Our customers test industrial outlets with an installation tester, whose leads cannot reach into a five-pin socket.
We need a test adapter plug that brings all five conductors out to the leads and shows the phase sequence.

1. Outlet: IEC 60309-2, 16 A, 3P+N+E, earth at 6 h, 230/400 V, 50 Hz. Plug face: four 5 mm pins, 36 mm long, and a 7 mm earth pin, at 72° on a 26.5 mm circle. Shroud 55.4 to 56.4 mm outside and 36.5 to 38 mm deep. A 6 mm key beside the earth pin reaches 32 mm from the axis; the outlet's lid hooks on opposite it.
2. Earth makes first and breaks last.
3. Takes five standard 4 mm safety leads, each pulled with up to 50 N. The earth position must be plain from its place.
4. Measuring category IV, 600 V. When plugged in, no live metal within a finger's reach. Housing plastics V-0.
5. At most 20 milliohms from pin to lead.
6. Green for a clockwise field, red for anticlockwise, both for one missing phase, dark for two or three. No battery, and no current to neutral or earth.
7. Pulled out by a gloved hand with up to 200 N. Must not roll when laid down.
8. Fits a case pocket 210 mm long and 75 mm square; at most 330 g.
9. Dry indoor use; no water rating.
10. 5,000 a year, at a factory cost of about 30 euros, with tooling under 100,000 euros.
11. The maker moulds plastics, turns small metal parts and assembles by hand. Its moulds take two side slides at most, and it cannot mould around inserts.

## Design

**What the outlet and the category fix**

The plug face is given, so my freedom starts behind it. The hard loads are 200 N in either direction, which is 40 N a pin, and 50 N on each lead. I add a hand's twist of 3 Nm. For the measuring category I work to 8 mm of air between poles and 14.3 mm from live metal to the outside, counting every joint as open. Both limits must be checked against the standard's text before type testing.

**Three sections on one axis**

I put a plug front, a barrel and a head in line. The alternative is a housing of two long halves, which is easier to wire. Split across the pin pattern, its seam passes about 10 mm from a terminal screw, short of 14.3. Split through the earth pin it keeps its distance, but it cuts the label field and the lens surround in two. Round sections with overlapping spigots meet only in crosswise joints.

The barrel has to hold the circuit board and the slack of the wires. One behind the other, the board's 41.5 mm would bring the length from 183.5 to 225 mm, over the pocket's 210. So they share the same length: the board stands in front, the wires pass behind, and a 2 mm partition lies between them.

**Five pins in too little room**

Each pin needs a thick tail to clamp its wire: 9 mm for the earth pin, 7 mm for the others. At 9 mm those four would have 4 × 18 × 25.1 mm³ more brass at 8.5 mg, or 15 g, and take the adapter to 337 g, over its 330. Neighbouring pins stand 15.6 mm apart, which leaves 7.6 mm face to face beside the earth pin, less than the 8 mm I want. Each tail therefore hangs in its own chamber under the floor of the plug face, and the retainer that shuts the chambers has barriers standing between them. I estimate 9.7 mm of air path round these barriers.

Moulding the pins into the floor is ruled out by the maker. Pressing them in would leave the 40 N to friction in plastic. Instead a shoulder under the floor takes the pull and the retainer takes the push. Its wire holes are 5 mm wide, which leaves the 7 mm tails a seat 0.6 mm wide; 6 mm holes would leave 0.1. One central screw holds the retainer. With 200 N acting 10 mm outside its 6.4 mm hub, bending is 200 × 10 / (20 × 3.5² / 6), about 49 MPa, ignoring the help of the barriers and of hoop stiffness. Glass-filled PA6 stands roughly twice that, so carrier and retainer are PA6-GF30 V0.

The pins are turned from free-cutting brass and nickel plated. An M3 headless screw clamps the ferrule from the side. It also lies in a slot of the chamber, so the pin cannot turn. The earth pin is 0.8 mm longer; 0.3 mm of end float leaves it at least 0.5 mm ahead.

**Where the leads go in**

Safety sockets are bought: M12 x 0.75 bodies with two flats and an M4 stud. Their collars are 14.5 mm wide, so a row of five is 72.5 mm with no gap between the leads. Five on a ring would fit a round head, but then earth looks like the others and the adapter rolls. I put earth in the middle and the rest on a 38 mm square. The corner sockets' ring nuts reach 34.1 mm from the axis. A round shell over them would be 72 mm across and would still roll, so the head is a 65 mm round body with four hollow lobes, which also give a glove something to hold.

Hollow lobes need an open end, hence a separate socket plate, 65.8 mm across its sides. The open end also lets the head leave a mould without slides. Head and plate are PC-ABS V0. The barrel and plug front are PA6 V0, which is tough at thread-forming screws and at the lenses' snap seats. PA6 swells with damp, so the head's seat has 0.3 mm of play round the barrel's spigot.

Twist passes through three keys. 3 Nm at 27.9 mm is 108 N; each key bears on about 1.7 by 2.4 mm, which gives 9 MPa, or 26 if one key takes it all. Conditioned PA6 yields at about 45.

**Two lamps without a supply**

LEDs would need a rectifier and some logic. Neon glow lamps strike at 90 V straight from the mains, so I chose them for cost; the switch that point 6 asks for may need such parts too, and must still bear that choice out. Each lamp lies between the taps of two legs, each made of a 4.7 nF capacitor and a resistor between two phases. At 50 Hz the capacitor has 677 kilohms. Resistors of 390 kilohms and 1.2 megohms give ratios of 0.58 and 1.77, close to 1/√3 and √3. In one sequence both taps then sit at the same voltage and the lamp stays dark. In the other they are 2 × 346 × sin 60° = 600 V apart. The second lamp has two phases swapped. Neutral and earth never reach the board.

The lamps lie on their sides behind two 12 mm lenses of V-0 polycarbonate, with shades so that neither lights the other's window. Both lenses come from one mould with two slides, run in two colours.

**Wires, screws and the order of closing**

Solid bars from pin to socket would have to be bolted at both ends inside a closed barrel. Flexible 2.5 mm² wire lets me clamp the pins with the plug end held 35 mm off the barrel, and the slack then bows out behind the partition. The longest wire, about 134 mm, has 0.0175 × 0.134 / 2.5 = 0.9 milliohm. 1.5 mm² would pass too, at 1.6, but I leave the allowance to the joints.

Seven identical 2.9 x 13 screws hold the housing. Where they join the barrel to the head and to the carrier, parts stop 0.2 mm short at the bosses, so the screws clamp the outer rims first. The barrel's bosses stand both ways from a bulkhead where the two mould cores meet; one slide forms the front.

Assembly runs:
- solder the lamps and three thin sense wires to the board, slide it into the barrel and snap in the lenses;
- screw on the head from inside;
- wire the sockets in their plate, feed the main wires through and close the plate;
- load the pins in the carrier, screw on the retainer and seat the carrier in the plug front;
- clamp the wires, lower the plug end and drive three screws from the plug face;
- test, then stick on the labels.

**Check against the brief**

1. Plug face: met by pins of 5 and 7 mm on a 26.5 mm circle, the four 36 mm long, by a 6 mm key reaching 32 mm, and by a depth of 37 mm, within 36.5 to 38. A lug for the lid stands opposite the key; its hold is to be tried in an outlet. The shroud is 56.1 mm at its root and 55.45 at its rim, only 0.05 mm inside the limit, so its diameter is to be tested on the first mouldings.
2. Earth first: met on the pins, by 0.5 mm at the worst float.
3. Leads: earth is in the middle, met. For 50 N a lead I work out about 22 MPa across the plate's middle; to be tested.
4. Category: to be tested. I estimate 14.8 mm at the tightest outside path, only 0.5 mm in hand. Finger reach: met when plugged in, as socket metal lies 5.5 mm deep in a 4.2 mm hole, too narrow for a finger. Unplugged, the pins can be touched, and a capacitor may hold 4.7 nF × 566 V = 2.7 microcoulombs. That is still open: the charge must be checked against the standard's limit, and a label must warn to take the leads off before unplugging, as a tester can make the pins live through them. V-0: met by the grades specified. An unrated polycarbonate would miss it at the lenses, so theirs is a translucent one that is V-0 at their thinnest, 0.8 mm at the tips of the legs.
5. Resistance: to be tested; the wire takes about 1 milliohm.
6. Signals: missed with two dead phases on loads, otherwise to be tested. If loads pull a dead phase toward neutral, one lamp glows at about half the other's current; with two such phases both glow, where both should be dark. Both lamps must stay off until two phases stand about 300 V apart, as two live ones give 400 V and a single one at most 230. That switch has to be worked out, and costs parts and grams. No battery and no path to neutral or earth: met.
7. 200 N: to be tested. Rolling: met, by four nearly flat sides, which curve at about 200 mm radius but lie only 33 mm from the axis.
8. Pocket: met, at 183.5 by 65.8 by 65.8 mm. Mass: not yet shown. The pieces weigh 297 g and the wires about 25 g, so 322 g. That leaves 8 g for the lamp circuit's capacitors and resistors and its switch, with 6 g more to be had from 1.5 mm² wire; the complete adapter is to be weighed.
9. Dry use: met; there are no seals.
10. Cost: not costed, neither the 30 euros apiece nor the 100,000 for tooling, which is seven moulds; both sums are due before release. One lens mould, a head without slides, bought sockets and a common screw serve it; the lamp switch adds to it.
11. Maker's limits: met; no mould has more than two slides, and nothing is moulded in.

One more weakness: the lamp circuit joins the phases through about 1.6 megohms once a lamp strikes, so the insulation between phases reads falsely low, never much above that. Either the circuit must be changed to block the tester's direct voltage, or you must tell me that this reading is never taken through the adapter; I don't have that answer yet.

The model that follows doesn't yet have the lamp switch, nor the capacitors and resistors that it works with. Point 6 of your brief depends on them, so they hold up its release.

design.py (build123d, millimetres) builds the pieces and their assembly, and ends with product, the parts list, where each made piece names the folder of its shop programs. Its other words: bodies: what moves as one, the first standing still; joins: how the copies of a body hold; cables: drawn only; order: each copy with the way it comes from, and how far; show: about six seconds of the product at work; yearly: how many are made in a year; spec: the ratings, loads, sizes and flows of such a product.

FILE: design.py
"""Three-phase test adapter: five-pin 16 A plug, two phase-sequence lamps, five 4 mm safety sockets."""
from math import cos, degrees, radians, sin, tan

from build123d import *


DRAFT = 0.5
SLOPE = tan(radians(DRAFT))
PLAY = 0.15  # a side, between mouldings
NIP = 0.2  # left at the end of a screw boss, so that the screw clamps the housing's rim first
DRILL_POINT = 0.3  # of a drill's diameter
UP = (Align.CENTER, Align.CENTER, Align.MIN)

# Plug face: IEC 60309-2, 16 A, 3P+N+E, earth at 6 h
SHROUD_R, SHROUD_BORE_R, SHROUD_L = 28.05, 24.9, 37  # radii at the root
KEY_W, KEY_REACH, KEY_L = 6, 32, 4
PIN_CIRCLE_R, PIN_D, EARTH_D, PIN_L, EARTH_LEAD = 13.25, 5, 7, 36, 0.8
TIP_L, TIP_TAPER, TIP_R = 2, 0.5, 1.5
POLES = {"PE": 90, "L1": 162, "L2": 234, "L3": 306, "N": 18}

# Plug front
FLANGE_R, FLANGE_H, FLANGE_RIM, EDGE_R = 32, 3.5, 2.7, 0.6
LEAD_IN, LEAD_IN_L = 0.8, 2
LUG_W, LUG_L, LUG_RISE, LUG_REACH = 2.4, 4.3, 1.5, 32.4
LUG_ROOT_L, SKIRT_L, SKIRT_WALL, LEDGE_R, LEDGE_T = 6, 8, 1.7, 22.5, 2.5

# Pin tails, carrier and retainer
TAIL_D, EARTH_TAIL_D, TAIL_L, TAIL_CHAMFER = 7, 9, 18, 0.4
TAILS = {pole: EARTH_TAIL_D if pole == "PE" else TAIL_D for pole in POLES}
WIRE_BORE, WIRE_DEPTH, TERMINAL_D, TERMINAL_L, TERMINAL_AT = 3, 11, 3, 6, 6
TAP_PAST, TAP_DRILL, TAP_DRILL_PAST = 0.3, 2.5, 1.1  # past the pin's axis: they end in the wire bore, whose far wall backs the ferrule
FLOOR_T, FLOAT, END_FLOAT = 2.5, 0.1, 0.3
GATE_FLAT_X = SHROUD_BORE_R - PLAY - 0.6
CHAMBER_WALL, CHAMBER_L, SLOT_W = 1.5, TAIL_L + END_FLOAT, 3.3
RETAINER_T, RETAINER_EAR_R, HUB_H, TONGUE_T, TONGUE_H, WIRE_HOLE = 3.5, 6.5, 3.5, 1.4, 2.5, 5
RETAINER_R, BARRIER_REACH, BARRIER_H = 14.5, 14.3, 2.5

# Thread-forming screws and their bosses
SCREW_D, SCREW_L, SCREW_HOLE, PILOT_D, PILOT_L = 2.9, 13, 3.2, 2.3, 12.5
RETAINER_SCREW_L, FILLED_PILOT_D = 16, 2.4  # glass-filled plastic takes a wider pilot
SCREW_R = 19.5  # all housing screws stand on this circle
BOSS_D, BOSS_ROOT_D, BOSS_L, RIB_T, RIB_L = 6.4, 8.6, 42, 1.5, 30
HOLLOW_D, HOLLOW_ROOT_D, HOLLOW_L = 4.2, 5.6, 27.5
WELL_D, WELL_BORE, WELL_FLOOR = 9, 6, 2
CARRIER_WELL = 6 - NIP
CARRIER_SCREWS, HEAD_SCREWS, PLATE_SCREWS = (54, 126, 270), (0, 180), (90, 270)

# Barrel; heights from its seat on the head
BARREL_L, BARREL_R, FOOT_R, FOOT_H, FLARE_H = 82.5, 28.2, 30.7, 1, 8
SPIGOT_R, SPIGOT_L, SPIGOT_BORE_R, FLARE_BORE_R, WAIST_R = 28.8, 4, 27, 26.3, 25.9
WAIST_Z = BOSS_L - SPIGOT_L  # the bore is narrowest here; the bosses stand on both sides of a bulkhead
BULKHEAD_T, PARTITION_T, PASSAGE_D, PASSAGE_Y = 1.5, 2, 16, 9.5
HEAD_KEYS, HEAD_KEY_W, HEAD_KEY_H, HEAD_KEY_PLAY = (45, 135, 270), 2.2, 2.6, 0.1  # uneven, so the head goes on one way only
MOUTH_R = WAIST_R + (BARREL_L - WAIST_Z) * SLOPE
NOTCH_W, NOTCH_STEP, NOTCH_L, PAD_W, PAD_L = 7, 3.2, 6.3, 9.5, 7
OVAL_W, OVAL_H, OVAL_Z = 34.5, 8.5, 68.5  # widths along the wall
FIELD_W, FIELD_H, FIELD_Z = 49.5, 22.5, 48
MARK_D, MARK_Z, RELIEF = 7.5, 29.5, 0.3
LENS_PITCH, LENS_Z, SURROUND_Y, SURROUND_H, POCKET_H, POCKET_DEPTH = 20, 15, 31.5, 15, 12, 2.9

# Lenses
LENS_D, LENS_T, RINGS, RING_PITCH, RING_R, RING_DEPTH = 12, 1.8, 5, 0.9, 0.4, 0.2
LENS_HOLE, LEG_W, LEG_T, LEG_L, LENS_SEAT_Y = 10, 3.2, 1.1, 6.9, 24.7
BARB, BARB_AT, BARB_END = 0.5, SURROUND_Y - LENS_T - LENS_SEAT_Y + 0.1, 5.5
WEDGE_AT, WEDGE_SIZE, WEDGE_H, WEDGE_TAPER, WEDGE_GRIP = 4.8, (1.6, 2.2), 2.2, 2, 0.04  # the grip is a side

# Circuit board, its guides and lamps
BOARD_W, BOARD_H, BOARD_T, BOARD_CORNER, BOARD_Y = 48, 41.5, 1.6, 1, -6.4
BOARD_Z = WAIST_Z - BOARD_H / 2
GUIDE_L, GUIDE_LAP, BOARD_PLAY, BOARD_SIDE_PLAY = 22, 2, 0.2, 0.25
SENSE_Y, SENSE_HOLE, RELIEF_HOLE = -17, 1.2, 2.4
SENSE_X = {"L1": (0, -6), "L2": (-18, -12), "L3": (18, 12)}  # each wire's pad, and the hole that it is threaded through first
LEAD_HOLE, LEAD_PITCH, LAMP_D, LAMP_L, LAMP_NECK, LAMP_LIFT = 0.8, 5, 6, 12, 1, 9.5
LEADS_Y = LENS_Z - BOARD_Z - LAMP_L / 2 - LAMP_NECK
SHADE_X, SHADE_Y, SHADE_L = 4, -18, 31

# Head; heights from the socket plate
HEAD_H, HEAD_R, HEAD_WALL, HEAD_DRAFT, COLLAR_H = 54.5, 32.7, 2, 0.75, 7
HEAD_SLOPE = tan(radians(HEAD_DRAFT))
COLLAR_STEP = 0.2  # no more than the head shrinks, so it leaves a mould without slides
LOBE_PITCH, LOBE_R, LOBE_H, LOBE_BLEND = 44, 9.3, 38, 1
DECK_T, SEAT_PLAY = 3, 0.3  # the play lets the polyamide barrel swell
HATCH_W, HATCH_L, HATCH_Y, CRUSH_PITCH = 29, 18, 5.5, 38  # only the thin sense wires fit in front of the partition
DECK_Z = HEAD_H - SPIGOT_L - NIP

# Socket plate and 4 mm safety sockets (IEC 61010-031)
PLATE_W, PLATE_DIAGONAL, PLATE_T, PLATE_CORNER_R, PLATE_EDGE_R = 65.8, 86.5, 3.5, 9, 2
PLATE_WELL = PLATE_T + DECK_Z - DECK_T - BOSS_L  # it meets the head's boss
LIP_H, LIP_T, LIP_ARC, SOCKET_PITCH, SOCKET_HOLE, SOCKET_HOLE_FLATS = 3, 1.6, 40, 38, 12.2, 11.2
SOCKET_D, SOCKET_FLATS, SOCKET_RIM_D, SOCKET_RIM_H, SOCKET_BODY_L, SOCKET_L = 12, 11, 14.5, 2.5, 23.5, 39
RING_NUT_H, NUT_H, WASHER_T, WAVE_T, RING_LUG_T, RING_LUG_REACH, RING_LUG_H = 5, 3.2, 0.8, 0.5, 0.8, 8, 11
FERRULE_D, FERRULE_BORE, FERRULE_L, FERRULE_OUT = 2.5, 2.2, 12, 2  # DIN 46228-1
CORNER = SOCKET_PITCH / 2
SOCKETS = {"PE": (0, 0, 90), "L1": (-CORNER, CORNER, -45), "L2": (-CORNER, -CORNER, 45),
           "L3": (CORNER, -CORNER, 135), "N": (CORNER, CORNER, -135)}  # x, y, way of the ring lug
SOCKET_AT = {pole: Pos(x, y) * Rot(Z=way) for pole, (x, y, way) in SOCKETS.items()}

# Labels: self-adhesive film
LABEL_T, LABEL_CORNER = 0.2, 1.5
BARREL_LABEL, HEAD_LABEL = (46, 21), (25, 44)
LEGEND_Z, HEAD_LABEL_Z = 21, 23

# Heights above the floor
Z_PLATE = SOCKET_RIM_H
Z_HEAD = Z_PLATE + PLATE_T
Z_BARREL = Z_HEAD + HEAD_H
Z_FRONT = Z_BARREL + BARREL_L
Z_CARRIER = Z_FRONT + FLANGE_H - FLOOR_T
Z_RETAINER = Z_CARRIER - CHAMBER_L - RETAINER_T
Z_TAIL = Z_CARRIER - TAIL_L
Z_LAMP = Z_BARREL + LENS_Z


def polar(radius, angle):
    return radius * cos(radians(angle)), radius * sin(radians(angle))


def barrel_radius(z):
    return BARREL_R + (BARREL_L - z) * SLOPE


NAME_LABEL_R = barrel_radius(FIELD_Z) - RELIEF
LEGEND_LABEL_R = barrel_radius(LEGEND_Z)
HEAD_LABEL_R = HEAD_R - HEAD_LABEL_Z * HEAD_SLOPE


def turned(*outline):
    """A body of revolution about z from (radius, height) corners."""
    with BuildPart(mode=Mode.PRIVATE) as body:
        with BuildSketch(Plane.XZ):
            Polygon(*outline, align=None)
        revolve()
    return body.part


def drafted(radius, z0, z1, slope=SLOPE):
    """A round body that has this radius at z0 and narrows toward z1."""
    return turned((0, z0), (radius, z0), (radius - abs(z1 - z0) * slope, z1), (0, z1))


def wall_patch(radius, width, height, thickness=LABEL_T, corner=LABEL_CORNER):
    """A rounded rectangle that lies on a round wall, facing +x, with the wall at the origin."""
    arc = degrees(width / (radius + thickness / 2))
    with BuildPart(mode=Mode.PRIVATE) as patch:
        with BuildSketch(Pos(X=-radius) * Rot(Z=-arc / 2) * Rot(X=90)):
            with Locations((radius + thickness / 2, 0)):
                Rectangle(thickness, height)
        revolve(axis=Axis((-radius, 0, 0), (0, 0, 1)), revolution_arc=arc)
        fillet(patch.edges().sort_by(SortBy.LENGTH)[:4], corner)
    return patch.part


def on_wall(radius, z, angle, draft=DRAFT):
    """The place of a patch on a drafted wall."""
    return Rot(Z=angle) * Pos(radius, 0, z) * Rot(Y=-draft)


def double_d(diameter, flats):
    with BuildSketch(mode=Mode.PRIVATE) as outline:
        Circle(diameter / 2)
        Rectangle(flats, 2 * diameter, mode=Mode.INTERSECT)
    return outline.sketch


def pilot(diameter, depth):
    """A drafted pilot hole with a lead-in, running down from z = 0."""
    r, lean = diameter / 2, depth / 2 * SLOPE
    return turned((0, 0), (SCREW_HOLE / 2, 0), (r + lean, -0.8), (r - lean, -depth), (0, -depth))


def screw_boss(wall_r):
    """A hollow boss with a blind pilot hole. It stands on a floor at z = 0, which takes the screw's torque; a rib to the wall takes its pull."""
    with BuildPart(mode=Mode.PRIVATE) as boss:
        with BuildSketch():
            with Locations((SCREW_R, 0)):
                Rectangle(wall_r - SCREW_R, RIB_T, align=(Align.MIN, Align.CENTER))
        extrude(amount=RIB_L, taper=DRAFT)
        with Locations((SCREW_R, 0)):
            Cone(BOSS_ROOT_D / 2, BOSS_D / 2, BOSS_L, align=UP)
            Cone(HOLLOW_ROOT_D / 2, HOLLOW_D / 2, HOLLOW_L, align=UP, mode=Mode.SUBTRACT)
        with Locations((SCREW_R, 0, BOSS_L)):
            add(pilot(PILOT_D, PILOT_L), mode=Mode.SUBTRACT)
    return boss.part


def screw_well(height):
    """A sunk seat for a screw's head, rising from z = 0: its body and its hollow."""
    seat = height - WELL_FLOOR
    return drafted(WELL_D / 2, 0, height), drafted(WELL_BORE / 2 + seat * SLOPE, 0, seat) + drafted(SCREW_HOLE / 2, 0, height)


def make_plug_front():
    """The flange's underside is at z = 0; a skirt enters the barrel and a ledge carries the contact carrier."""
    top, seat, skirt_r = FLANGE_H + SHROUD_L, FLANGE_H - FLOOR_T, MOUTH_R - PLAY
    lean, skirt_lean = SHROUD_L * SLOPE, SKIRT_L * SLOPE
    mouth_r = SHROUD_BORE_R + (top - LEAD_IN_L - seat) * SLOPE
    with BuildPart() as front:
        with BuildSketch(Plane.XZ) as section:
            Polygon((skirt_r, 0), (FLANGE_R, 0), (FLANGE_R - 0.1, FLANGE_RIM), (SHROUD_R, FLANGE_H), (SHROUD_R - lean, top),
                    (mouth_r + LEAD_IN, top), (mouth_r, top - LEAD_IN_L), (SHROUD_BORE_R, seat), (LEDGE_R, seat), (LEDGE_R, seat - LEDGE_T),
                    (skirt_r - SKIRT_WALL - skirt_lean, seat - LEDGE_T), (skirt_r - SKIRT_WALL, -SKIRT_L), (skirt_r - skirt_lean, -SKIRT_L), align=None)
            fillet(section.vertices().filter_by(lambda v: v.Y > FLANGE_H - 0.1 or v.X > SHROUD_R), EDGE_R)
        revolve()
        # Key, beside the earth pin
        with BuildSketch(Plane.XY.offset(top - KEY_L)):
            with Locations((0, KEY_REACH - KEY_W / 2)):
                Circle(KEY_W / 2)
                Rectangle(KEY_W, KEY_W / 2, align=(Align.CENTER, Align.MAX))
        extrude(amount=KEY_L - 0.3, taper=2)
        # The outlet's lid hooks behind the lug's square back; its longer root keys the front to the barrel
        for length, reach in ((LUG_L, LUG_REACH), (LUG_ROOT_L, BARREL_R)):
            with BuildSketch(Plane.XZ) as outline:
                Polygon((0, LUG_RISE), (0, -length), (LUG_W / 2 - 2 * length * SLOPE, -length), (LUG_W / 2, 0), (LUG_W / 2, LUG_RISE), align=None)
                mirror(about=Plane.YZ)
                fillet(outline.vertices().group_by(Axis.Y)[0], 0.9)
            lug = extrude(amount=reach, mode=Mode.PRIVATE)
            with BuildSketch(Plane.YZ) as side:
                Polygon((1 - skirt_r, LUG_RISE - 1), (0.6 - reach, LUG_RISE), (-reach, LUG_RISE - 0.5), (-reach, 0), (0.2 - reach, -length), (1 - skirt_r, -length), align=None)
                fillet(side.vertices().sort_by_distance((-reach, -length))[0], 0.3)
            add(lug & extrude(amount=LUG_W, both=True, mode=Mode.PRIVATE))
        # Bays in the ledge key the carrier by its screw wells
        with Locations(*[(*polar(SCREW_R, a), seat - LEDGE_T) for a in CARRIER_SCREWS]):
            Cylinder(WELL_D / 2 + PLAY, LEDGE_T, align=UP, mode=Mode.SUBTRACT)
    return front.part


def terminal_chamber(tail_d):
    """It hangs from the carrier's floor at z = 0; its slot takes the terminal screw."""
    bore_r = tail_d / 2 + FLOAT
    with BuildPart(mode=Mode.PRIVATE) as chamber:
        add(drafted(bore_r + CHAMBER_WALL, 0, -CHAMBER_L))
        add(drafted(bore_r + CHAMBER_L * SLOPE, -CHAMBER_L, 0), mode=Mode.SUBTRACT)
        with BuildSketch(Plane.YZ):
            with Locations((0, -CHAMBER_L)):
                Trapezoid(SLOT_W + 0.2, TERMINAL_AT + SLOT_W / 2 + 2 * END_FLOAT, 89, align=(Align.CENTER, Align.MIN))
        extrude(amount=bore_r + CHAMBER_WALL + 1, mode=Mode.SUBTRACT)
    return chamber.part


def make_carrier():
    """The floor of the plug face, with the terminal chambers hanging from it"""
    well, hollow = screw_well(CARRIER_WELL)
    chambers = {tail_d: terminal_chamber(tail_d) for tail_d in (TAIL_D, EARTH_TAIL_D)}
    with BuildPart() as carrier:
        Cylinder(SHROUD_BORE_R - PLAY, FLOOR_T, align=UP)
        # A flat on the rim keeps the gate's vestige clear of the shroud
        split(bisect_by=Plane.YZ.offset(GATE_FLAT_X), keep=Keep.BOTTOM)
        for pole, at in PIN_AT.items():
            with Locations(at):
                add(chambers[TAILS[pole]])
        for pole, angle in POLES.items():
            with Locations((*polar(PIN_CIRCLE_R, angle), FLOOR_T)):
                Hole((EARTH_D if pole == "PE" else PIN_D) / 2 + FLOAT, FLOOR_T)
        with Locations(*[Location((*polar(SCREW_R, a), FLOOR_T), (180, 0, 0)) for a in CARRIER_SCREWS]):
            add(well)
            add(hollow, mode=Mode.SUBTRACT)
        boss_l = CHAMBER_L - HUB_H
        add(drafted(BOSS_D / 2 + boss_l * SLOPE, 0, -boss_l))
        with Locations(Location((0, 0, -boss_l), (180, 0, 0))):
            add(pilot(FILLED_PILOT_D, boss_l), mode=Mode.SUBTRACT)
    return carrier.part


def make_retainer():
    """Shuts the pins in; a tongue enters each chamber's slot"""
    pins = PolarLocations(PIN_CIRCLE_R, len(POLES), POLES["PE"]).locations
    with BuildPart() as retainer:
        with BuildSketch() as plan:
            Circle(RETAINER_R)
            with Locations(*pins):
                Circle(RETAINER_EAR_R)
            fillet(plan.vertices().filter_by(lambda v: abs(Vector(v).length - RETAINER_R) < 0.01), 1.5)
        extrude(amount=RETAINER_T, taper=1)
        add(drafted(BOSS_D / 2, RETAINER_T, RETAINER_T + HUB_H))
        # Barriers between the chambers lengthen the air path from pin to pin
        with BuildSketch(Plane.XY.offset(RETAINER_T)):
            with PolarLocations(0, len(POLES), POLES["PE"] + 180):
                Rectangle(BARRIER_REACH, RIB_T, align=(Align.MIN, Align.CENTER))
        extrude(amount=BARRIER_H, taper=DRAFT)
        with Locations(*[at * Pos(TAILS[pole] / 2 + 2 * FLOAT, 0, RETAINER_T) for pole, at in PIN_AT.items()]):
            Box(TONGUE_T, SLOT_W - 2 * FLOAT, TONGUE_H, align=(Align.MIN, Align.CENTER, Align.MIN))
        with Locations(*pins):
            Hole(WIRE_HOLE / 2)
        Hole(SCREW_HOLE / 2)
    return retainer.part


def make_pin(diameter=PIN_D, length=PIN_L, tail_d=TAIL_D):
    """The shoulder is at z = 0; the tail has a bore for the wire and an M3 cross hole."""
    r, tail_r, tip = diameter / 2, tail_d / 2, FLOOR_T + length
    drill_l = tail_r + TAP_DRILL_PAST
    with BuildPart() as pin:
        with BuildSketch(Plane.XZ) as section:
            Polygon((0, tip), (r - TIP_TAPER, tip), (r, tip - TIP_L), (r, 0), (tail_r, 0), (tail_r, -TAIL_L), (WIRE_BORE / 2, -TAIL_L),
                    (WIRE_BORE / 2, WIRE_DEPTH - TAIL_L), (0, WIRE_DEPTH - TAIL_L + WIRE_BORE * DRILL_POINT), align=None)
            fillet(section.vertices().group_by(Axis.Y)[-1].sort_by(Axis.X)[-1], TIP_R)
            chamfer(section.vertices().group_by(Axis.X)[-1], TAIL_CHAMFER)
        revolve()
        with Locations(Location((tail_r, 0, TERMINAL_AT - TAIL_L), (0, 90, 0))):
            Hole(TERMINAL_D / 2, tail_r + TAP_PAST)
            add(turned((0, 0), (TAP_DRILL / 2, 0), (TAP_DRILL / 2, -drill_l), (0, -drill_l - TAP_DRILL * DRILL_POINT)), mode=Mode.SUBTRACT)
    return pin.part


def make_earth_pin():
    return make_pin(EARTH_D, PIN_L + EARTH_LEAD, EARTH_TAIL_D)


def barrel_bore():
    """The room inside the barrel, drafted both ways from its waist, with a groove behind each lens as a flat seat for its barbs"""
    with BuildPart(mode=Mode.PRIVATE) as bore:
        add(turned((0, -SPIGOT_L), (SPIGOT_BORE_R + SPIGOT_L * SLOPE, -SPIGOT_L), (SPIGOT_BORE_R, 0), (FLARE_BORE_R, FLARE_H),
                   (WAIST_R, WAIST_Z), (MOUTH_R, BARREL_L), (0, BARREL_L)))
        top = LENS_Z + LENS_D / 2 + 0.5
        with BuildSketch(Plane.XY.offset(top)):
            with Locations(*[(side * LENS_PITCH / 2, (top - LENS_Z) * SLOPE - LENS_SEAT_Y) for side in (-1, 1)]):
                Rectangle(LEG_W + 4 * PLAY, LENS_HOLE, align=(Align.CENTER, Align.MIN))
        extrude(amount=-top - SPIGOT_L, taper=-DRAFT)
    return bore.part

def make_barrel():
    """The seat on the head is at z = 0, and the lenses face -y."""
    face = Plane.XZ.offset(SURROUND_Y)
    lenses = [(side * LENS_PITCH / 2, LENS_Z) for side in (-1, 1)]
    with BuildPart() as barrel:
        with BuildSketch(Plane.XZ) as section:
            Polygon((0, -SPIGOT_L), (SPIGOT_R - SPIGOT_L * SLOPE, -SPIGOT_L), (SPIGOT_R, 0), (FOOT_R, 0), (FOOT_R, FOOT_H),
                    (barrel_radius(FLARE_H), FLARE_H), (BARREL_R, BARREL_L), (0, BARREL_L), align=None)
            fillet(section.vertices().sort_by_distance((BARREL_R, FLARE_H))[0], 10)
        revolve()
        # Sunk oval and label field, two raised round marks, a raised pad round the notch
        for width, height, z, corner in ((OVAL_W, OVAL_H, OVAL_Z, 4), (FIELD_W, FIELD_H, FIELD_Z, 1)):
            floor_r = barrel_radius(z) - RELIEF
            with Locations(on_wall(floor_r, z, -90)):
                add(wall_patch(floor_r, width, height, 2 * RELIEF, corner), mode=Mode.SUBTRACT)
        with BuildSketch(face):
            with Locations(*[(x, MARK_Z) for x, _ in lenses]):
                Circle(MARK_D / 2)
            with Locations((0, BARREL_L)):
                RectangleRounded(PAD_W, 2 * PAD_L, 2)
        add(extrude(amount=-SURROUND_Y / 2, mode=Mode.PRIVATE) & drafted(barrel_radius(0) + RELIEF, 0, BARREL_L))
        # Lens surround, with a pocket between its two rings
        with BuildSketch(face):
            with Locations((0, LENS_Z)):
                SlotCenterToCenter(LENS_PITCH, SURROUND_H)
        extrude(amount=-12, taper=-3)
        fillet(barrel.faces().sort_by(Axis.Y)[0].edges(), EDGE_R)
        with BuildSketch(face) as pocket:
            with Locations((0, LENS_Z)):
                Rectangle(LENS_PITCH - 2, POCKET_H)
            with Locations(*lenses):
                Circle(SURROUND_H / 2, mode=Mode.SUBTRACT)
            fillet(pocket.vertices(), 0.4)
        extrude(amount=-POCKET_DEPTH, mode=Mode.SUBTRACT)
        add(barrel_bore(), mode=Mode.SUBTRACT)
        with Locations(*[face.location * Pos(lens) for lens in lenses]):
            CounterBoreHole(LENS_HOLE / 2, LENS_D / 2 + PLAY, LENS_T, 14)
        # Keyways for the lenses' wedges
        with BuildSketch(face.offset(-LENS_T)):
            with Locations(*lenses):
                Rectangle(2 * WEDGE_AT + WEDGE_SIZE[0] + 2 * PLAY, WEDGE_SIZE[1] - 2 * WEDGE_GRIP)
        extrude(amount=-WEDGE_H - 2 * PLAY, taper=WEDGE_TAPER, mode=Mode.SUBTRACT)
        # Notch for the plug front's lug
        with BuildSketch(face) as notch:
            with Locations((0, BARREL_L)):
                SlotOverall(2 * NOTCH_L, LUG_W + 2 * PLAY, rotation=90)
                RectangleRounded(NOTCH_W, 2 * NOTCH_STEP, 0.5)
            fillet(notch.vertices().filter_by(lambda v: abs(v.X) < LUG_W and abs(BARREL_L - v.Y - NOTCH_STEP) < 0.01), 1.5)
        extrude(amount=-8, mode=Mode.SUBTRACT)
        # Notches in the spigot for the head's keys
        with Locations(*[Rot(Z=a) * Pos(SPIGOT_R, 0, -SPIGOT_L) for a in HEAD_KEYS]):
            Box(2 * SPIGOT_L, HEAD_KEY_W + 2 * HEAD_KEY_PLAY, HEAD_KEY_H + NIP, align=UP, mode=Mode.SUBTRACT)
        # Bulkhead with a passage for the wires, and the screw bosses that stand on it
        with BuildSketch(Plane.XY.offset(WAIST_Z)):
            Circle(WAIST_R + 1)
            with Locations((0, PASSAGE_Y)):
                Circle(PASSAGE_D / 2, mode=Mode.SUBTRACT)
            with Locations(*[polar(SCREW_R, a) for a in CARRIER_SCREWS + HEAD_SCREWS]):
                Circle(HOLLOW_ROOT_D / 2, mode=Mode.SUBTRACT)
        extrude(amount=BULKHEAD_T)
        with Locations(*[Pos(Z=WAIST_Z) * Rot(Z=a) for a in CARRIER_SCREWS], *[Pos(Z=WAIST_Z) * Rot(Z=a) * Rot(X=180) for a in HEAD_SCREWS]):
            add(screw_boss(WAIST_R + 1))
        # A partition joins the two lower bosses and keeps the wires off the board
        with BuildSketch(Plane.YZ):
            with Locations((0, WAIST_Z)):
                Trapezoid(PARTITION_T, BOSS_L, 90 - DRAFT, rotation=180, align=(Align.CENTER, Align.MIN))
        extrude(amount=SCREW_R - HOLLOW_ROOT_D / 2 - 0.1, both=True)
        # Two shades keep each lamp's light from the other lens
        with BuildSketch(Plane.XY.offset(WAIST_Z)):
            with Locations((-SHADE_X, SHADE_Y), (SHADE_X, SHADE_Y)):
                Rectangle(RIB_T, WAIST_R + 1 + SHADE_Y, align=(Align.CENTER, Align.MAX))
        extrude(amount=-SHADE_L, taper=DRAFT)
        # Board guides
        middle = BOARD_Y - BOARD_T / 2
        with BuildSketch(Plane.XY.offset(WAIST_Z)):
            with Locations((BOARD_W / 2, middle)):
                half = BOARD_T / 2 + BOARD_PLAY + RIB_T - 0.1
                Polygon((-GUIDE_LAP, half), (-GUIDE_LAP, -half), (-0.5, -half), (1, -half - 2), (GUIDE_LAP, -half), (GUIDE_LAP + 1, half), align=None)
            mirror(about=Plane.YZ)
        extrude(amount=-GUIDE_L, taper=DRAFT)
        with BuildSketch(Plane.XY.offset(WAIST_Z)):
            with Locations((0, middle)):
                Rectangle(BOARD_W + 2 * BOARD_SIDE_PLAY, BOARD_T + 2 * BOARD_PLAY)
        extrude(amount=-GUIDE_L, taper=-DRAFT, mode=Mode.SUBTRACT)
    return barrel.part


def make_lens():
    """The shoulder is at z = 0; concentric grooves spread the light."""
    leg_r = LENS_HOLE / 2 - 0.05
    with BuildPart() as lens:
        # Two legs snap behind the barrel's flat seat
        add(turned((leg_r - LEG_T, 0), (leg_r - LEG_T + 0.1, -LEG_L), (leg_r - 0.2, -LEG_L), (leg_r + BARB, -BARB_END), (leg_r + BARB, -BARB_AT), (leg_r, -BARB_AT), (leg_r, 0)))
        with BuildSketch():
            Rectangle(LEG_W, LENS_D)
        extrude(amount=-LEG_L, taper=1, mode=Mode.INTERSECT)
        # Two wedges jam in their keyways: the lens goes home only where both legs catch, and cannot rattle
        with BuildSketch():
            with Locations((-WEDGE_AT, 0), (WEDGE_AT, 0)):
                Rectangle(*WEDGE_SIZE)
        extrude(amount=-WEDGE_H, taper=WEDGE_TAPER)
        with BuildSketch(Plane.XZ) as section:
            Polygon((0, 0), (LENS_D / 2, 0), (LENS_D / 2 - 0.05, LENS_T), (0, LENS_T), align=None)
            fillet(section.vertices().group_by(Axis.Y)[-1].sort_by(Axis.X)[-1], 0.5)
            with Locations(*[((ring + 1) * RING_PITCH, LENS_T + RING_R - RING_DEPTH) for ring in range(RINGS)]):
                Circle(RING_R, mode=Mode.SUBTRACT)
        revolve()
    return lens.part


def make_board():
    """Carries the phase-sequence circuit, with holes for the lamps and two for each sense wire"""
    with BuildPart() as board:
        with BuildSketch():
            RectangleRounded(BOARD_W, BOARD_H, BOARD_CORNER)
            with Locations((-LENS_PITCH / 2, LEADS_Y), (LENS_PITCH / 2, LEADS_Y)), GridLocations(LEAD_PITCH, 0, 2, 1):
                Circle(LEAD_HOLE / 2, mode=Mode.SUBTRACT)
            for places in SENSE_X.values():
                for x, hole in zip(places, (SENSE_HOLE, RELIEF_HOLE)):
                    with Locations((x, SENSE_Y)):
                        Circle(hole / 2, mode=Mode.SUBTRACT)
        extrude(amount=BOARD_T)
    return board.part


def head_body(inset, height):
    """The round body with its four domed lobes, set in by inset."""
    dome_r = LOBE_R - inset - LOBE_H * HEAD_SLOPE
    with BuildPart(mode=Mode.PRIVATE) as lobe:
        with BuildSketch(Plane.XZ):
            with BuildLine():
                side = Polyline((0, LOBE_H + dome_r), (0, 0), (LOBE_R - inset, 0), (dome_r, LOBE_H))
                RadiusArc(side @ 1, side @ 0, -dome_r)
            make_face()
        revolve()
    with BuildPart(mode=Mode.PRIVATE) as body:
        add(drafted(HEAD_R - inset, 0, height, HEAD_SLOPE))
        with PolarLocations(LOBE_PITCH / 2 / cos(radians(45)), 4, 45):
            add(lobe.part, rotation=(0, 0, 180))
    return body.part


def make_head():
    """A shell, open toward the socket plate so that its lobes can be hollow."""
    collar_z, under_deck = HEAD_H - COLLAR_H, DECK_Z - DECK_T
    collar_r = HEAD_R - collar_z * HEAD_SLOPE + COLLAR_STEP
    with BuildPart() as head:
        add(head_body(0, HEAD_H))
        fillet(head.edges().filter_by(GeomType.BSPLINE), LOBE_BLEND)
        split(bisect_by=Plane.XY.offset(collar_z), keep=Keep.BOTTOM)
        # The collar overhangs the drafted body by a ramp
        add(turned((0, collar_z - 1), (collar_r - 0.5, collar_z - 1), (collar_r, collar_z), (FOOT_R, HEAD_H), (0, HEAD_H)))
        add(head_body(HEAD_WALL, under_deck), mode=Mode.SUBTRACT)
        # Seat for the barrel's spigot, and a deck with a hatch for the wires and holes for the screws
        add(drafted(SPIGOT_R + SEAT_PLAY, HEAD_H, DECK_Z), mode=Mode.SUBTRACT)
        with BuildSketch(Plane.XY.offset(DECK_Z)):
            with Locations((0, HATCH_Y)):
                RectangleRounded(HATCH_W, HATCH_L, 2)
        extrude(amount=-DECK_T, mode=Mode.SUBTRACT)
        with Locations((0, 0, DECK_Z)):
            with Locations(*[polar(SCREW_R, a) for a in HEAD_SCREWS]):
                Hole(SCREW_HOLE / 2, DECK_T)
            with Locations(*[polar(SCREW_R, a) for a in PLATE_SCREWS]):
                Hole(HOLLOW_ROOT_D / 2, DECK_T)
        with Locations(*[Pos(Z=under_deck) * Rot(Z=a) * Rot(X=180) for a in PLATE_SCREWS]):
            add(screw_boss(HEAD_R - HEAD_WALL + 0.5))
        # Keys take the hand's twist into the barrel's spigot
        with Locations(*[Rot(Z=a) * Pos(SPIGOT_R - 0.5, 0, DECK_Z) for a in HEAD_KEYS]):
            Box(3, HEAD_KEY_W, HEAD_KEY_H, align=UP)
        # Two crush ribs press the board against the barrel's bulkhead as the screws take up their nip
        with BuildSketch(Plane.XZ.offset(BOARD_T / 2 - BOARD_Y)):
            with Locations((-CRUSH_PITCH / 2, DECK_Z), (CRUSH_PITCH / 2, DECK_Z)):
                Trapezoid(1.5, HEAD_H + WAIST_Z - BOARD_H - DECK_Z, 55, align=(Align.CENTER, Align.MIN))
        extrude(amount=2.5, both=True)
    return head.part


def make_socket_plate():
    """Shuts the head and carries the sockets: earth in the middle, the others toward the corners."""
    well, hollow = screw_well(PLATE_WELL)
    lip_r = HEAD_R - HEAD_WALL - PLAY
    with BuildPart() as plate:
        with BuildSketch() as plan:
            with BuildLine():
                for angle in range(0, 360, 90):
                    ThreePointArc(polar(PLATE_DIAGONAL / 2, angle - 45), polar(PLATE_W / 2, angle), polar(PLATE_DIAGONAL / 2, angle + 45))
            make_face()
            fillet(plan.vertices(), PLATE_CORNER_R)
        extrude(amount=PLATE_T)
        fillet(plate.edges().group_by(Axis.Z)[0], PLATE_EDGE_R)
        # Four lips find the head's wall between the lobes
        with BuildSketch(Plane.XZ.rotated((0, 0, -LIP_ARC / 2))):
            Polygon((lip_r - LIP_T, PLATE_T), (lip_r, PLATE_T), (lip_r - 0.2, PLATE_T + LIP_H), (lip_r - LIP_T + 0.1, PLATE_T + LIP_H), align=None)
        lip = revolve(revolution_arc=LIP_ARC, mode=Mode.PRIVATE)
        with PolarLocations(0, 4):
            add(lip)
        # Screw wells, and holes whose two flats keep the sockets from turning
        with Locations(*[polar(SCREW_R, a) for a in PLATE_SCREWS]):
            add(well)
            add(hollow, mode=Mode.SUBTRACT)
        with BuildSketch():
            with Locations(*SOCKET_AT.values()):
                add(double_d(SOCKET_HOLE, SOCKET_HOLE_FLATS))
        extrude(amount=PLATE_T, taper=-DRAFT, mode=Mode.SUBTRACT)
    return plate.part


def make_name_label():
    return wall_patch(NAME_LABEL_R, *BARREL_LABEL)


def make_legend_label():
    return wall_patch(LEGEND_LABEL_R, *BARREL_LABEL)


def make_head_label():
    return wall_patch(HEAD_LABEL_R, *HEAD_LABEL)


# Bought parts
def make_socket():
    """Insulating body: a ring-shaped gap takes the test plug's sleeve, and the thread has two flats."""
    r, rim_r = SOCKET_D / 2, SOCKET_RIM_D / 2
    with BuildPart() as socket:
        add(turned((2.1, 0), (3.1, 0), (3.1, 20), (4.2, 20), (4.2, 0), (rim_r - 0.5, 0), (rim_r, 0.5), (rim_r, SOCKET_RIM_H), (r, SOCKET_RIM_H), (r, 14),
                   (5.4, 14.6), (5.4, SOCKET_BODY_L), (2.5, SOCKET_BODY_L), (2.5, 5.5), (2.1, 5.5)))
        with Locations((0, 0, SOCKET_RIM_H)), PolarLocations(SOCKET_FLATS / 2, 2):
            Box(r, SOCKET_D, SOCKET_BODY_L, align=(Align.MIN, Align.CENTER, Align.MIN), mode=Mode.SUBTRACT)
    return socket.part


def make_socket_contact():
    return turned((2, 5.5), (2.5, 5.5), (2.5, SOCKET_BODY_L), (2, SOCKET_BODY_L), (2, SOCKET_L), (0, SOCKET_L), (0, 21), (2, 20))


def make_ring(bore, outside, height):
    return turned((bore / 2, 0), (outside / 2, 0), (outside / 2, height), (bore / 2, height))


def make_ring_nut():
    with BuildPart() as nut:
        add(make_ring(SOCKET_D, SOCKET_RIM_D, RING_NUT_H))
        with Locations((0, 0, RING_NUT_H)):
            Box(SOCKET_RIM_D + 1, 2.5, 3, mode=Mode.SUBTRACT)
    return nut.part


def make_nut():
    with BuildPart() as nut:
        with BuildSketch():
            RegularPolygon(3.5, 6, major_radius=False, rotation=30)
            Circle(2, mode=Mode.SUBTRACT)
        extrude(amount=NUT_H)
    return nut.part


def make_ring_lug(bore):
    """The bend under the crimp barrel is drawn as a corner"""
    with BuildPart() as lug:
        with BuildSketch():
            Circle(4)
            Rectangle(RING_LUG_REACH, 4, align=(Align.MIN, Align.CENTER))
            Circle(2.15, mode=Mode.SUBTRACT)
        extrude(amount=RING_LUG_T)
        with Locations((RING_LUG_REACH, 0)):
            Cylinder(bore / 2 + RING_LUG_T + 0.1, RING_LUG_H, align=UP)
        with Locations((RING_LUG_REACH, 0, RING_LUG_H)):
            Hole(bore / 2, 7)
    return lug.part


def make_ferrule():
    """Its flared mouth stands out of the pin's tail, which ends at z = 0."""
    r, bore, top = FERRULE_D / 2, FERRULE_BORE / 2, FERRULE_L - FERRULE_OUT
    return turned((bore, top), (bore, 1 - FERRULE_OUT), (1.55, -FERRULE_OUT), (1.7, -FERRULE_OUT), (r, 1 - FERRULE_OUT), (r, top))


def make_lamp():
    """It lies along the board on two bent leads and shows its side to the lens; the leads are drawn without their sleeves"""
    with BuildPart() as lamp:
        with Locations(Location((0, LAMP_NECK, LAMP_LIFT), (-90, 0, 0))):
            Cylinder(LAMP_D / 2, LAMP_L, align=UP)
        fillet(lamp.edges().sort_by(Axis.Y)[-1], LAMP_D / 2 - 0.5)
        with BuildLine(Plane.YZ.offset(LEAD_PITCH / 2)):
            FilletPolyline((0, -BOARD_T - 1), (0, LAMP_LIFT), (LAMP_NECK + 1, LAMP_LIFT), radius=0.8)
        with BuildSketch(Pos(LEAD_PITCH / 2, 0, -BOARD_T - 1)):
            Circle(LEAD_HOLE / 2 - 0.1)
        mirror(sweep(), about=Plane.YZ)
    return lamp.part


def make_screw(length):
    r = SCREW_D / 2
    with BuildPart() as screw:
        add(turned((0, -length), (0.3, -length), (r, 2.3 - length), (r, 0), (2.75, 0), (2.75, 1.3), (1.7, 2.4), (0, 2.4)))
        with Locations(Pos(Z=2.4), Pos(Z=2.4) * Rot(Z=90)):
            Box(3, 0.7, 3, mode=Mode.SUBTRACT)
    return screw.part


def make_terminal_screw():
    """Headless, so that nothing seats before the wire is clamped; it lies in its chamber's slot and keeps the pin from turning."""
    with BuildPart() as screw:
        Cylinder(TERMINAL_D / 2, TERMINAL_L, align=(Align.CENTER, Align.CENTER, Align.MAX))
        chamfer(screw.edges().sort_by(Axis.Z)[0], 0.35)
        with BuildSketch():
            RegularPolygon(0.75, 6, major_radius=False)
        extrude(amount=-2, mode=Mode.SUBTRACT)
    return screw.part


PIN_AT = {pole: Rot(Z=angle) * Pos(PIN_CIRCLE_R, 0, 0) for pole, angle in POLES.items()}
BOARD_AT = Location((0, BOARD_Y, Z_BARREL + BOARD_Z), (90, 0, 0))
FERRULE_SHIFT = (FERRULE_D - WIRE_BORE) / 2  # the screw presses it against the bore's far side
Z_LUG = SOCKET_BODY_L + NUT_H + WASHER_T
SENSE_LUG_AT = {pole: SOCKET_AT[pole] * Pos(Z=Z_LUG + RING_LUG_T) * Rot(Z=180) for pole in SENSE_X}
OVER_LUGS = [at * Pos(Z=Z_LUG + RING_LUG_T * (2 if pole in SENSE_X else 1)) for pole, at in SOCKET_AT.items()]

if __name__ == "__main__":
    pin, lens, lamp, head_label = make_pin(), make_lens(), make_lamp(), make_head_label()
    socket, contact, ring_nut, ring_lug, sense_lug = make_socket(), make_socket_contact(), make_ring_nut(), make_ring_lug(2.4), make_ring_lug(1.6)
    nut, washer, wave_washer, ferrule = make_nut(), make_ring(4.3, 9, WASHER_T), make_ring(4.3, 9, WAVE_T), make_ferrule()
    screw, terminal_screw = make_screw(SCREW_L), make_terminal_screw()

    assembly = Compound(children=[
        Location((0, 0, Z_BARREL)) * make_barrel(),  # Barrel-1
        Location((0, 0, Z_HEAD)) * make_head(),  # Head-1
        Location((0, 0, Z_PLATE)) * make_socket_plate(),  # Socket plate-1
        Location((0, 0, Z_FRONT)) * make_plug_front(),  # Plug front-1
        Location((0, 0, Z_CARRIER)) * make_carrier(),  # Contact carrier-1
        Location((0, 0, Z_RETAINER)) * make_retainer(),  # Pin retainer-1
        Pos(Z=Z_CARRIER) * PIN_AT["PE"] * make_earth_pin(),  # Earth pin-1
        *[Pos(Z=Z_CARRIER) * PIN_AT[pole] * pin for pole in ("L1", "L2", "L3", "N")],  # Pin
        *[at * Pos(FERRULE_SHIFT, 0, Z_TAIL) * ferrule for at in PIN_AT.values()],  # Ferrule
        *[at * Location((FERRULE_SHIFT + FERRULE_D / 2 + TERMINAL_L, 0, Z_TAIL + TERMINAL_AT), (0, 90, 0)) * terminal_screw for at in PIN_AT.values()],  # Terminal screw
        Location((-LENS_PITCH / 2, LENS_T - SURROUND_Y, Z_LAMP), (90, 0, 0)) * lens,  # Red lens-1
        Location((LENS_PITCH / 2, LENS_T - SURROUND_Y, Z_LAMP), (90, 0, 0)) * lens,  # Green lens-1
        BOARD_AT * make_board(),  # Circuit board-1
        BOARD_AT * Pos(-LENS_PITCH / 2, LEADS_Y, BOARD_T) * lamp,  # Red lamp-1
        BOARD_AT * Pos(LENS_PITCH / 2, LEADS_Y, BOARD_T) * lamp,  # Green lamp-1
        SOCKET_AT["PE"] * socket,  # Earth socket-1
        *[SOCKET_AT[pole] * socket for pole in ("L1", "L2", "L3")],  # Phase socket
        SOCKET_AT["N"] * socket,  # Neutral socket-1
        *[at * contact for at in SOCKET_AT.values()],  # Socket contact
        *[at * Pos(Z=Z_HEAD) * ring_nut for at in SOCKET_AT.values()],  # Ring nut
        *[at * Pos(Z=SOCKET_BODY_L) * nut for at in SOCKET_AT.values()],  # Nut
        *[at * Pos(Z=Z_LUG - WASHER_T) * washer for at in SOCKET_AT.values()],  # Washer
        *[at * Pos(Z=Z_LUG) * ring_lug for at in SOCKET_AT.values()],  # Ring lug
        *[at * sense_lug for at in SENSE_LUG_AT.values()],  # Sense lug
        *[at * washer for at in OVER_LUGS],  # Washer
        *[at * Pos(Z=WASHER_T) * wave_washer for at in OVER_LUGS],  # Lock washer
        *[at * Pos(Z=WASHER_T + WAVE_T) * nut for at in OVER_LUGS],  # Nut
        Location((0, 0, Z_RETAINER), (180, 0, 0)) * make_screw(RETAINER_SCREW_L),  # Retainer screw-1
        *[Location((*polar(SCREW_R, a), Z_HEAD + DECK_Z - DECK_T), (180, 0, 0)) * screw for a in HEAD_SCREWS],  # Screw
        *[Location((*polar(SCREW_R, a), Z_PLATE + PLATE_WELL - WELL_FLOOR), (180, 0, 0)) * screw for a in PLATE_SCREWS],  # Screw
        *[Location((*polar(SCREW_R, a), Z_CARRIER + FLOOR_T - CARRIER_WELL + WELL_FLOOR)) * screw for a in CARRIER_SCREWS],  # Screw
        on_wall(NAME_LABEL_R, Z_BARREL + FIELD_Z, -90) * make_name_label(),  # Name label-1
        on_wall(LEGEND_LABEL_R, Z_BARREL + LEGEND_Z, 0) * make_legend_label(),  # Legend label-1
        *[on_wall(HEAD_LABEL_R, Z_HEAD + HEAD_LABEL_Z, a, HEAD_DRAFT) * head_label for a in (-90, 180)],  # Head label
    ])

# Wiring
# Five 2.5 mm2 wires run from the pins to the sockets, behind the partition; three of 0.5 mm2 run from the board to the phase sockets.
# The main wires have the slack to be clamped in the pins with the plug end held 35 mm off the barrel; it lies in open bows.
# The sense wires have the slack for their lugs to hang 35 mm or more out of the head.
WIRES = {"PE": "#b5c41f", "L1": "brown", "L2": "black", "L3": "grey", "N": "blue"}  # PE is green and yellow
WIRE_D, SENSE_D, WIRE_LEAD = 3.4, 2.1, 6  # the lead runs from a terminal to its wire's first corner
WIRE_BEND_R = 3 * WIRE_D
BOWS = {"PE": ((-1, 14, 98), (-17, 13, 92), (-30, 4, 77), (21, 7, 70)),  # corners, which the wire rounds on its bend radius
        "L1": ((-3, 11, 92), (8, 9, 90), (25, 4, 87), (21, 11, 67)),
        "L2": ((0, 3, 102), (24, 21, 80), (-12, 20, 68), (-8, -2, 52)),
        "L3": ((8, -4, 111), (2, 25, 87), (-18, 19, 60), (8, -8, 49)),
        "N": ((7, 9, 109), (-2, 17, 93), (-30, 8, 71), (8, 2, 54))}
SENSE_LOOP = ((20, 3, 42), (24, 3, 20), (24, 6.5, 13), (24, 10, 20), (23, 11, 40), (22, 19, 45))  # mirrored toward its socket


def cable(diameter, colour, points):
    points = [Vector(point) for point in points]
    ways = [(b - a).normalized() for a, b in zip(points[:1] + points, points[1:] + points[-1:])]
    return {"d": diameter, "finish": f"{colour} plastic", "through": [["frame", list(p), list(way)] for p, way in zip(points, ways)]}


def bowed(*corners):
    """Points along a main wire that runs straight from corner to corner and rounds each."""
    ways = [(Vector(b) - a).normalized() for a, b in zip(corners, corners[1:])]
    with BuildLine() as route:
        end = corners[0]
        for corner, before, after in zip(map(Vector, corners[1:]), ways, ways[1:]):
            reach = WIRE_BEND_R * tan(radians(before.get_angle(after) / 2))
            run = Line(end, corner - before * reach)
            end = corner + after * reach
            TangentArc(run @ 1, end, tangent=before)
        Line(end, corners[-1])
    wire = route.wire()
    steps = round(wire.length / WIRE_D)
    return [wire @ (n / steps) for n in range(steps + 1)]


def lug_end(at, lead=3):
    return [(at * Pos(RING_LUG_REACH, 0, RING_LUG_H + rise)).position for rise in (lead, 0)]


cables = []
for pole, colour in WIRES.items():
    pin_end = [(PIN_AT[pole] * Pos(FERRULE_SHIFT, 0, Z_TAIL - FERRULE_OUT - drop)).position for drop in (0, WIRE_LEAD)]
    cables.append(cable(WIRE_D, colour, bowed(*pin_end, *BOWS[pole], *lug_end(SOCKET_AT[pole] * Pos(Z=Z_LUG), WIRE_LEAD))))
for pole, (pad, hole) in SENSE_X.items():
    relief = [(BOARD_AT * Pos(x, SENSE_Y - drop, z)).position for x, drop, z in (
        (pad, 0, BOARD_T), (pad, 0, 3.5), ((pad + hole) / 2, 0, 6), (hole, 0, 3.5), (hole, 0, -1), (hole, 3, -4.2), (hole, 12, -4.2))]
    loop = [(x * SOCKETS[pole][0] / CORNER, y * SOCKETS[pole][1] / CORNER, z) for x, y, z in SENSE_LOOP]
    cables.append(cable(SENSE_D, WIRES[pole], [*relief, *loop, *lug_end(SENSE_LUG_AT[pole])]))


def copies(name, first, last):
    return [f"{name}-{n}" for n in range(first, last + 1)]


def put(names, way, travel):
    return {"put": names, "from": list(way), "travel": travel}


ABOVE, BELOW, FRONT = (0, 0, 1), (0, 0, -1), (0, -1, 0)
SOCKET_BODIES = ["Earth socket-1", *copies("Phase socket", 1, 3), "Neutral socket-1"]
SOCKET = "4 mm safety socket, CAT IV 600 V, 32 A, M12x0.75 body with two flats, M4 stud"
SOCKET_THREAD = [{"male": True, "d": SOCKET_D, "pitch": 0.75, "from": [0, 0, SOCKET_RIM_H], "to": [0, 0, 14]}]

product = {
    "name": "Three-phase test adapter, five-pin 16 A plug",
    "yearly": 5000,
    "pieces": {
        "Plug front": {"folder": "plug_front", "material": "PA6 V0", "finish": "#c4161c plastic"},
        "Contact carrier": {"folder": "carrier", "material": "PA6-GF30 V0", "finish": "#d9d9d4 plastic"},
        "Pin retainer": {"folder": "retainer", "material": "PA6-GF30 V0", "finish": "#d9d9d4 plastic"},
        "Pin": {"folder": "pin", "material": "brass C360", "finish": "nickel"},
        "Earth pin": {"folder": "earth_pin", "material": "brass C360", "finish": "nickel"},
        "Barrel": {"folder": "barrel", "material": "PA6 V0", "finish": "#dcdcd6 plastic"},
        "Red lens": {"folder": "lens", "material": "PC V0", "finish": "#b3141a translucent plastic"},
        "Green lens": {"folder": "lens", "material": "PC V0", "finish": "#1d6b26 translucent plastic"},
        "Circuit board": {"folder": "board", "material": "FR4", "finish": "green plastic"},
        "Head": {"folder": "head", "material": "PC-ABS V0", "finish": "#111114 plastic"},
        "Socket plate": {"folder": "socket_plate", "material": "PC-ABS V0", "finish": "#111114 plastic"},
        "Name label": {"folder": "name_label", "material": "PET", "finish": "#f4f4fa plastic"},
        "Legend label": {"folder": "legend_label", "material": "PET", "finish": "#f5e61e plastic"},
        "Head label": {"folder": "head_label", "material": "PET", "finish": "#f5e61e plastic"},
        "Red lamp": {"bought": "neon glow lamp 6 x 12, orange-red, strikes at 90 V, 0.6 mA, sleeved leads", "material": "glass", "finish": "clear", "grams": 0.4},
        "Green lamp": {"bought": "neon glow lamp 6 x 12, green phosphor, strikes at 90 V, 0.6 mA, sleeved leads", "material": "glass", "finish": "clear", "grams": 0.4},
        "Earth socket": {"bought": SOCKET, "material": "PA6", "finish": "#b5c41f plastic", "grams": 2, "threads": SOCKET_THREAD},  # green and yellow
        "Phase socket": {"bought": SOCKET, "material": "PA6", "finish": "black plastic", "grams": 2, "threads": SOCKET_THREAD},
        "Neutral socket": {"bought": SOCKET, "material": "PA6", "finish": "blue plastic", "grams": 2, "threads": SOCKET_THREAD},
        "Socket contact": {"bought": SOCKET, "material": "brass C360", "finish": "gold", "grams": 3,
                           "threads": [{"male": True, "d": 4, "pitch": 0.7, "from": [0, 0, SOCKET_BODY_L], "to": [0, 0, SOCKET_L]}]},
        "Ring nut": {"bought": "slotted ring nut M12x0.75", "material": "brass C360", "finish": "nickel", "grams": 2,
                     "threads": [{"male": False, "d": SOCKET_D, "pitch": 0.75, "from": [0, 0, 0], "to": [0, 0, RING_NUT_H]}]},
        "Ring lug": {"bought": "crimp ring terminal M4, 1.5 to 2.5 mm2, angled", "material": "copper", "finish": "tin", "grams": 1},
        "Sense lug": {"bought": "crimp ring terminal M4, 0.5 to 1 mm2, angled", "material": "copper", "finish": "tin", "grams": 0.7},
        "Ferrule": {"bought": "wire end ferrule terminal DIN 46228-1, 2.5 mm2 x 12", "material": "copper", "finish": "tin", "grams": 0.12},
        "Nut": {"bought": "ISO4032 M4"},
        "Washer": {"bought": "ISO7089 M4"},
        "Lock washer": {"bought": "DIN137 M4"},
        "Terminal screw": {"bought": "ISO4026 M3x6"},
        "Screw": {"bought": "TAPPING 2.9x13"},
        "Retainer screw": {"bought": "TAPPING 2.9x16"},
    },
    "bodies": {"frame": []},
    "joins": [["Red lens-1", "Barrel-1", "snap"], ["Green lens-1", "Barrel-1", "snap"],
              ["Red lamp-1", "Circuit board-1", "solder"], ["Green lamp-1", "Circuit board-1", "solder"],
              # The labels hold by their own adhesive backing
              ["Name label-1", "Barrel-1", "glue"], ["Legend label-1", "Barrel-1", "glue"],
              ["Head label-1", "Head-1", "glue"], ["Head label-2", "Head-1", "glue"]],
    "cables": cables,
    "order": [
        {"group": "lamps", "steps": [{"put": ["Circuit board-1"]}, put(["Red lamp-1", "Green lamp-1"], FRONT, 10)]},  # with the sense wires
        {"put": ["Barrel-1"]},
        put(["@lamps"], BELOW, 50),
        put(["Red lens-1", "Green lens-1"], FRONT, 15),
        put(["Head-1"], BELOW, 15),  # over the sense wires
        put(copies("Screw", 1, 2), BELOW, 70),
        {"group": "panel", "steps": [  # wired beside the head's open end, where the sense lugs hang out
            {"put": ["Socket plate-1"]},
            *[put([body, f"Socket contact-{n}"], BELOW, 45) for n, body in enumerate(SOCKET_BODIES, 1)],
            *[put(copies(*stack), ABOVE, 40) for stack in (("Ring nut", 1, 5), ("Nut", 1, 5), ("Washer", 1, 5), ("Ring lug", 1, 5), ("Sense lug", 1, 3),
                                                           ("Washer", 6, 10), ("Lock washer", 1, 5), ("Nut", 6, 10))]]},
        put(["@panel"], BELOW, 45),  # its main wires go ahead through the hatch and the bulkhead
        put(copies("Screw", 3, 4), BELOW, 25),
        {"group": "insert", "steps": [
            {"put": ["Contact carrier-1"]},
            put(["Earth pin-1", *copies("Pin", 1, 4)], BELOW, 60),
            put(["Pin retainer-1"], BELOW, 15),
            put(["Retainer screw-1"], BELOW, 20)]},
        {"group": "plug", "steps": [  # wired above the barrel's mouth, where the ferrules stand out
            {"put": ["Plug front-1"]},
            put(["@insert"], ABOVE, 70),
            put(copies("Ferrule", 1, 5), BELOW, 20),
            *[put([f"Terminal screw-{n}"], (*polar(1, angle), 0), 20) for n, angle in enumerate(POLES.values(), 1)]]},
        put(["@plug"], ABOVE, 35),
        put(copies("Screw", 5, 7), ABOVE, 60),
        put(["Name label-1", "Head label-1"], FRONT, 20),
        put(["Legend label-1"], (1, 0, 0), 20),
        put(["Head label-2"], (-1, 0, 0), 20),
    ],
    "show": [{"light": False, "seconds": 1}, {"light": True, "seconds": 4}, {"light": False, "seconds": 1}],
    "spec": {"volts": 400, "watts": 1, "ip": 20, "size": [PLATE_W, PLATE_W, Z_FRONT + FLANGE_H + SHROUD_L], "grams": 297,
             "loads": [{"on": "Head-1", "newtons": 200, "way": [0, 0, -1]},
                       {"on": "Pin retainer-1", "newtons": 200, "way": [0, 0, -1]},
                       {"on": "Contact carrier-1", "newtons": 200, "way": [0, 0, 1]},
                       {"on": "Pin-1", "newtons": 40, "way": [0, 0, -1]}]},
}
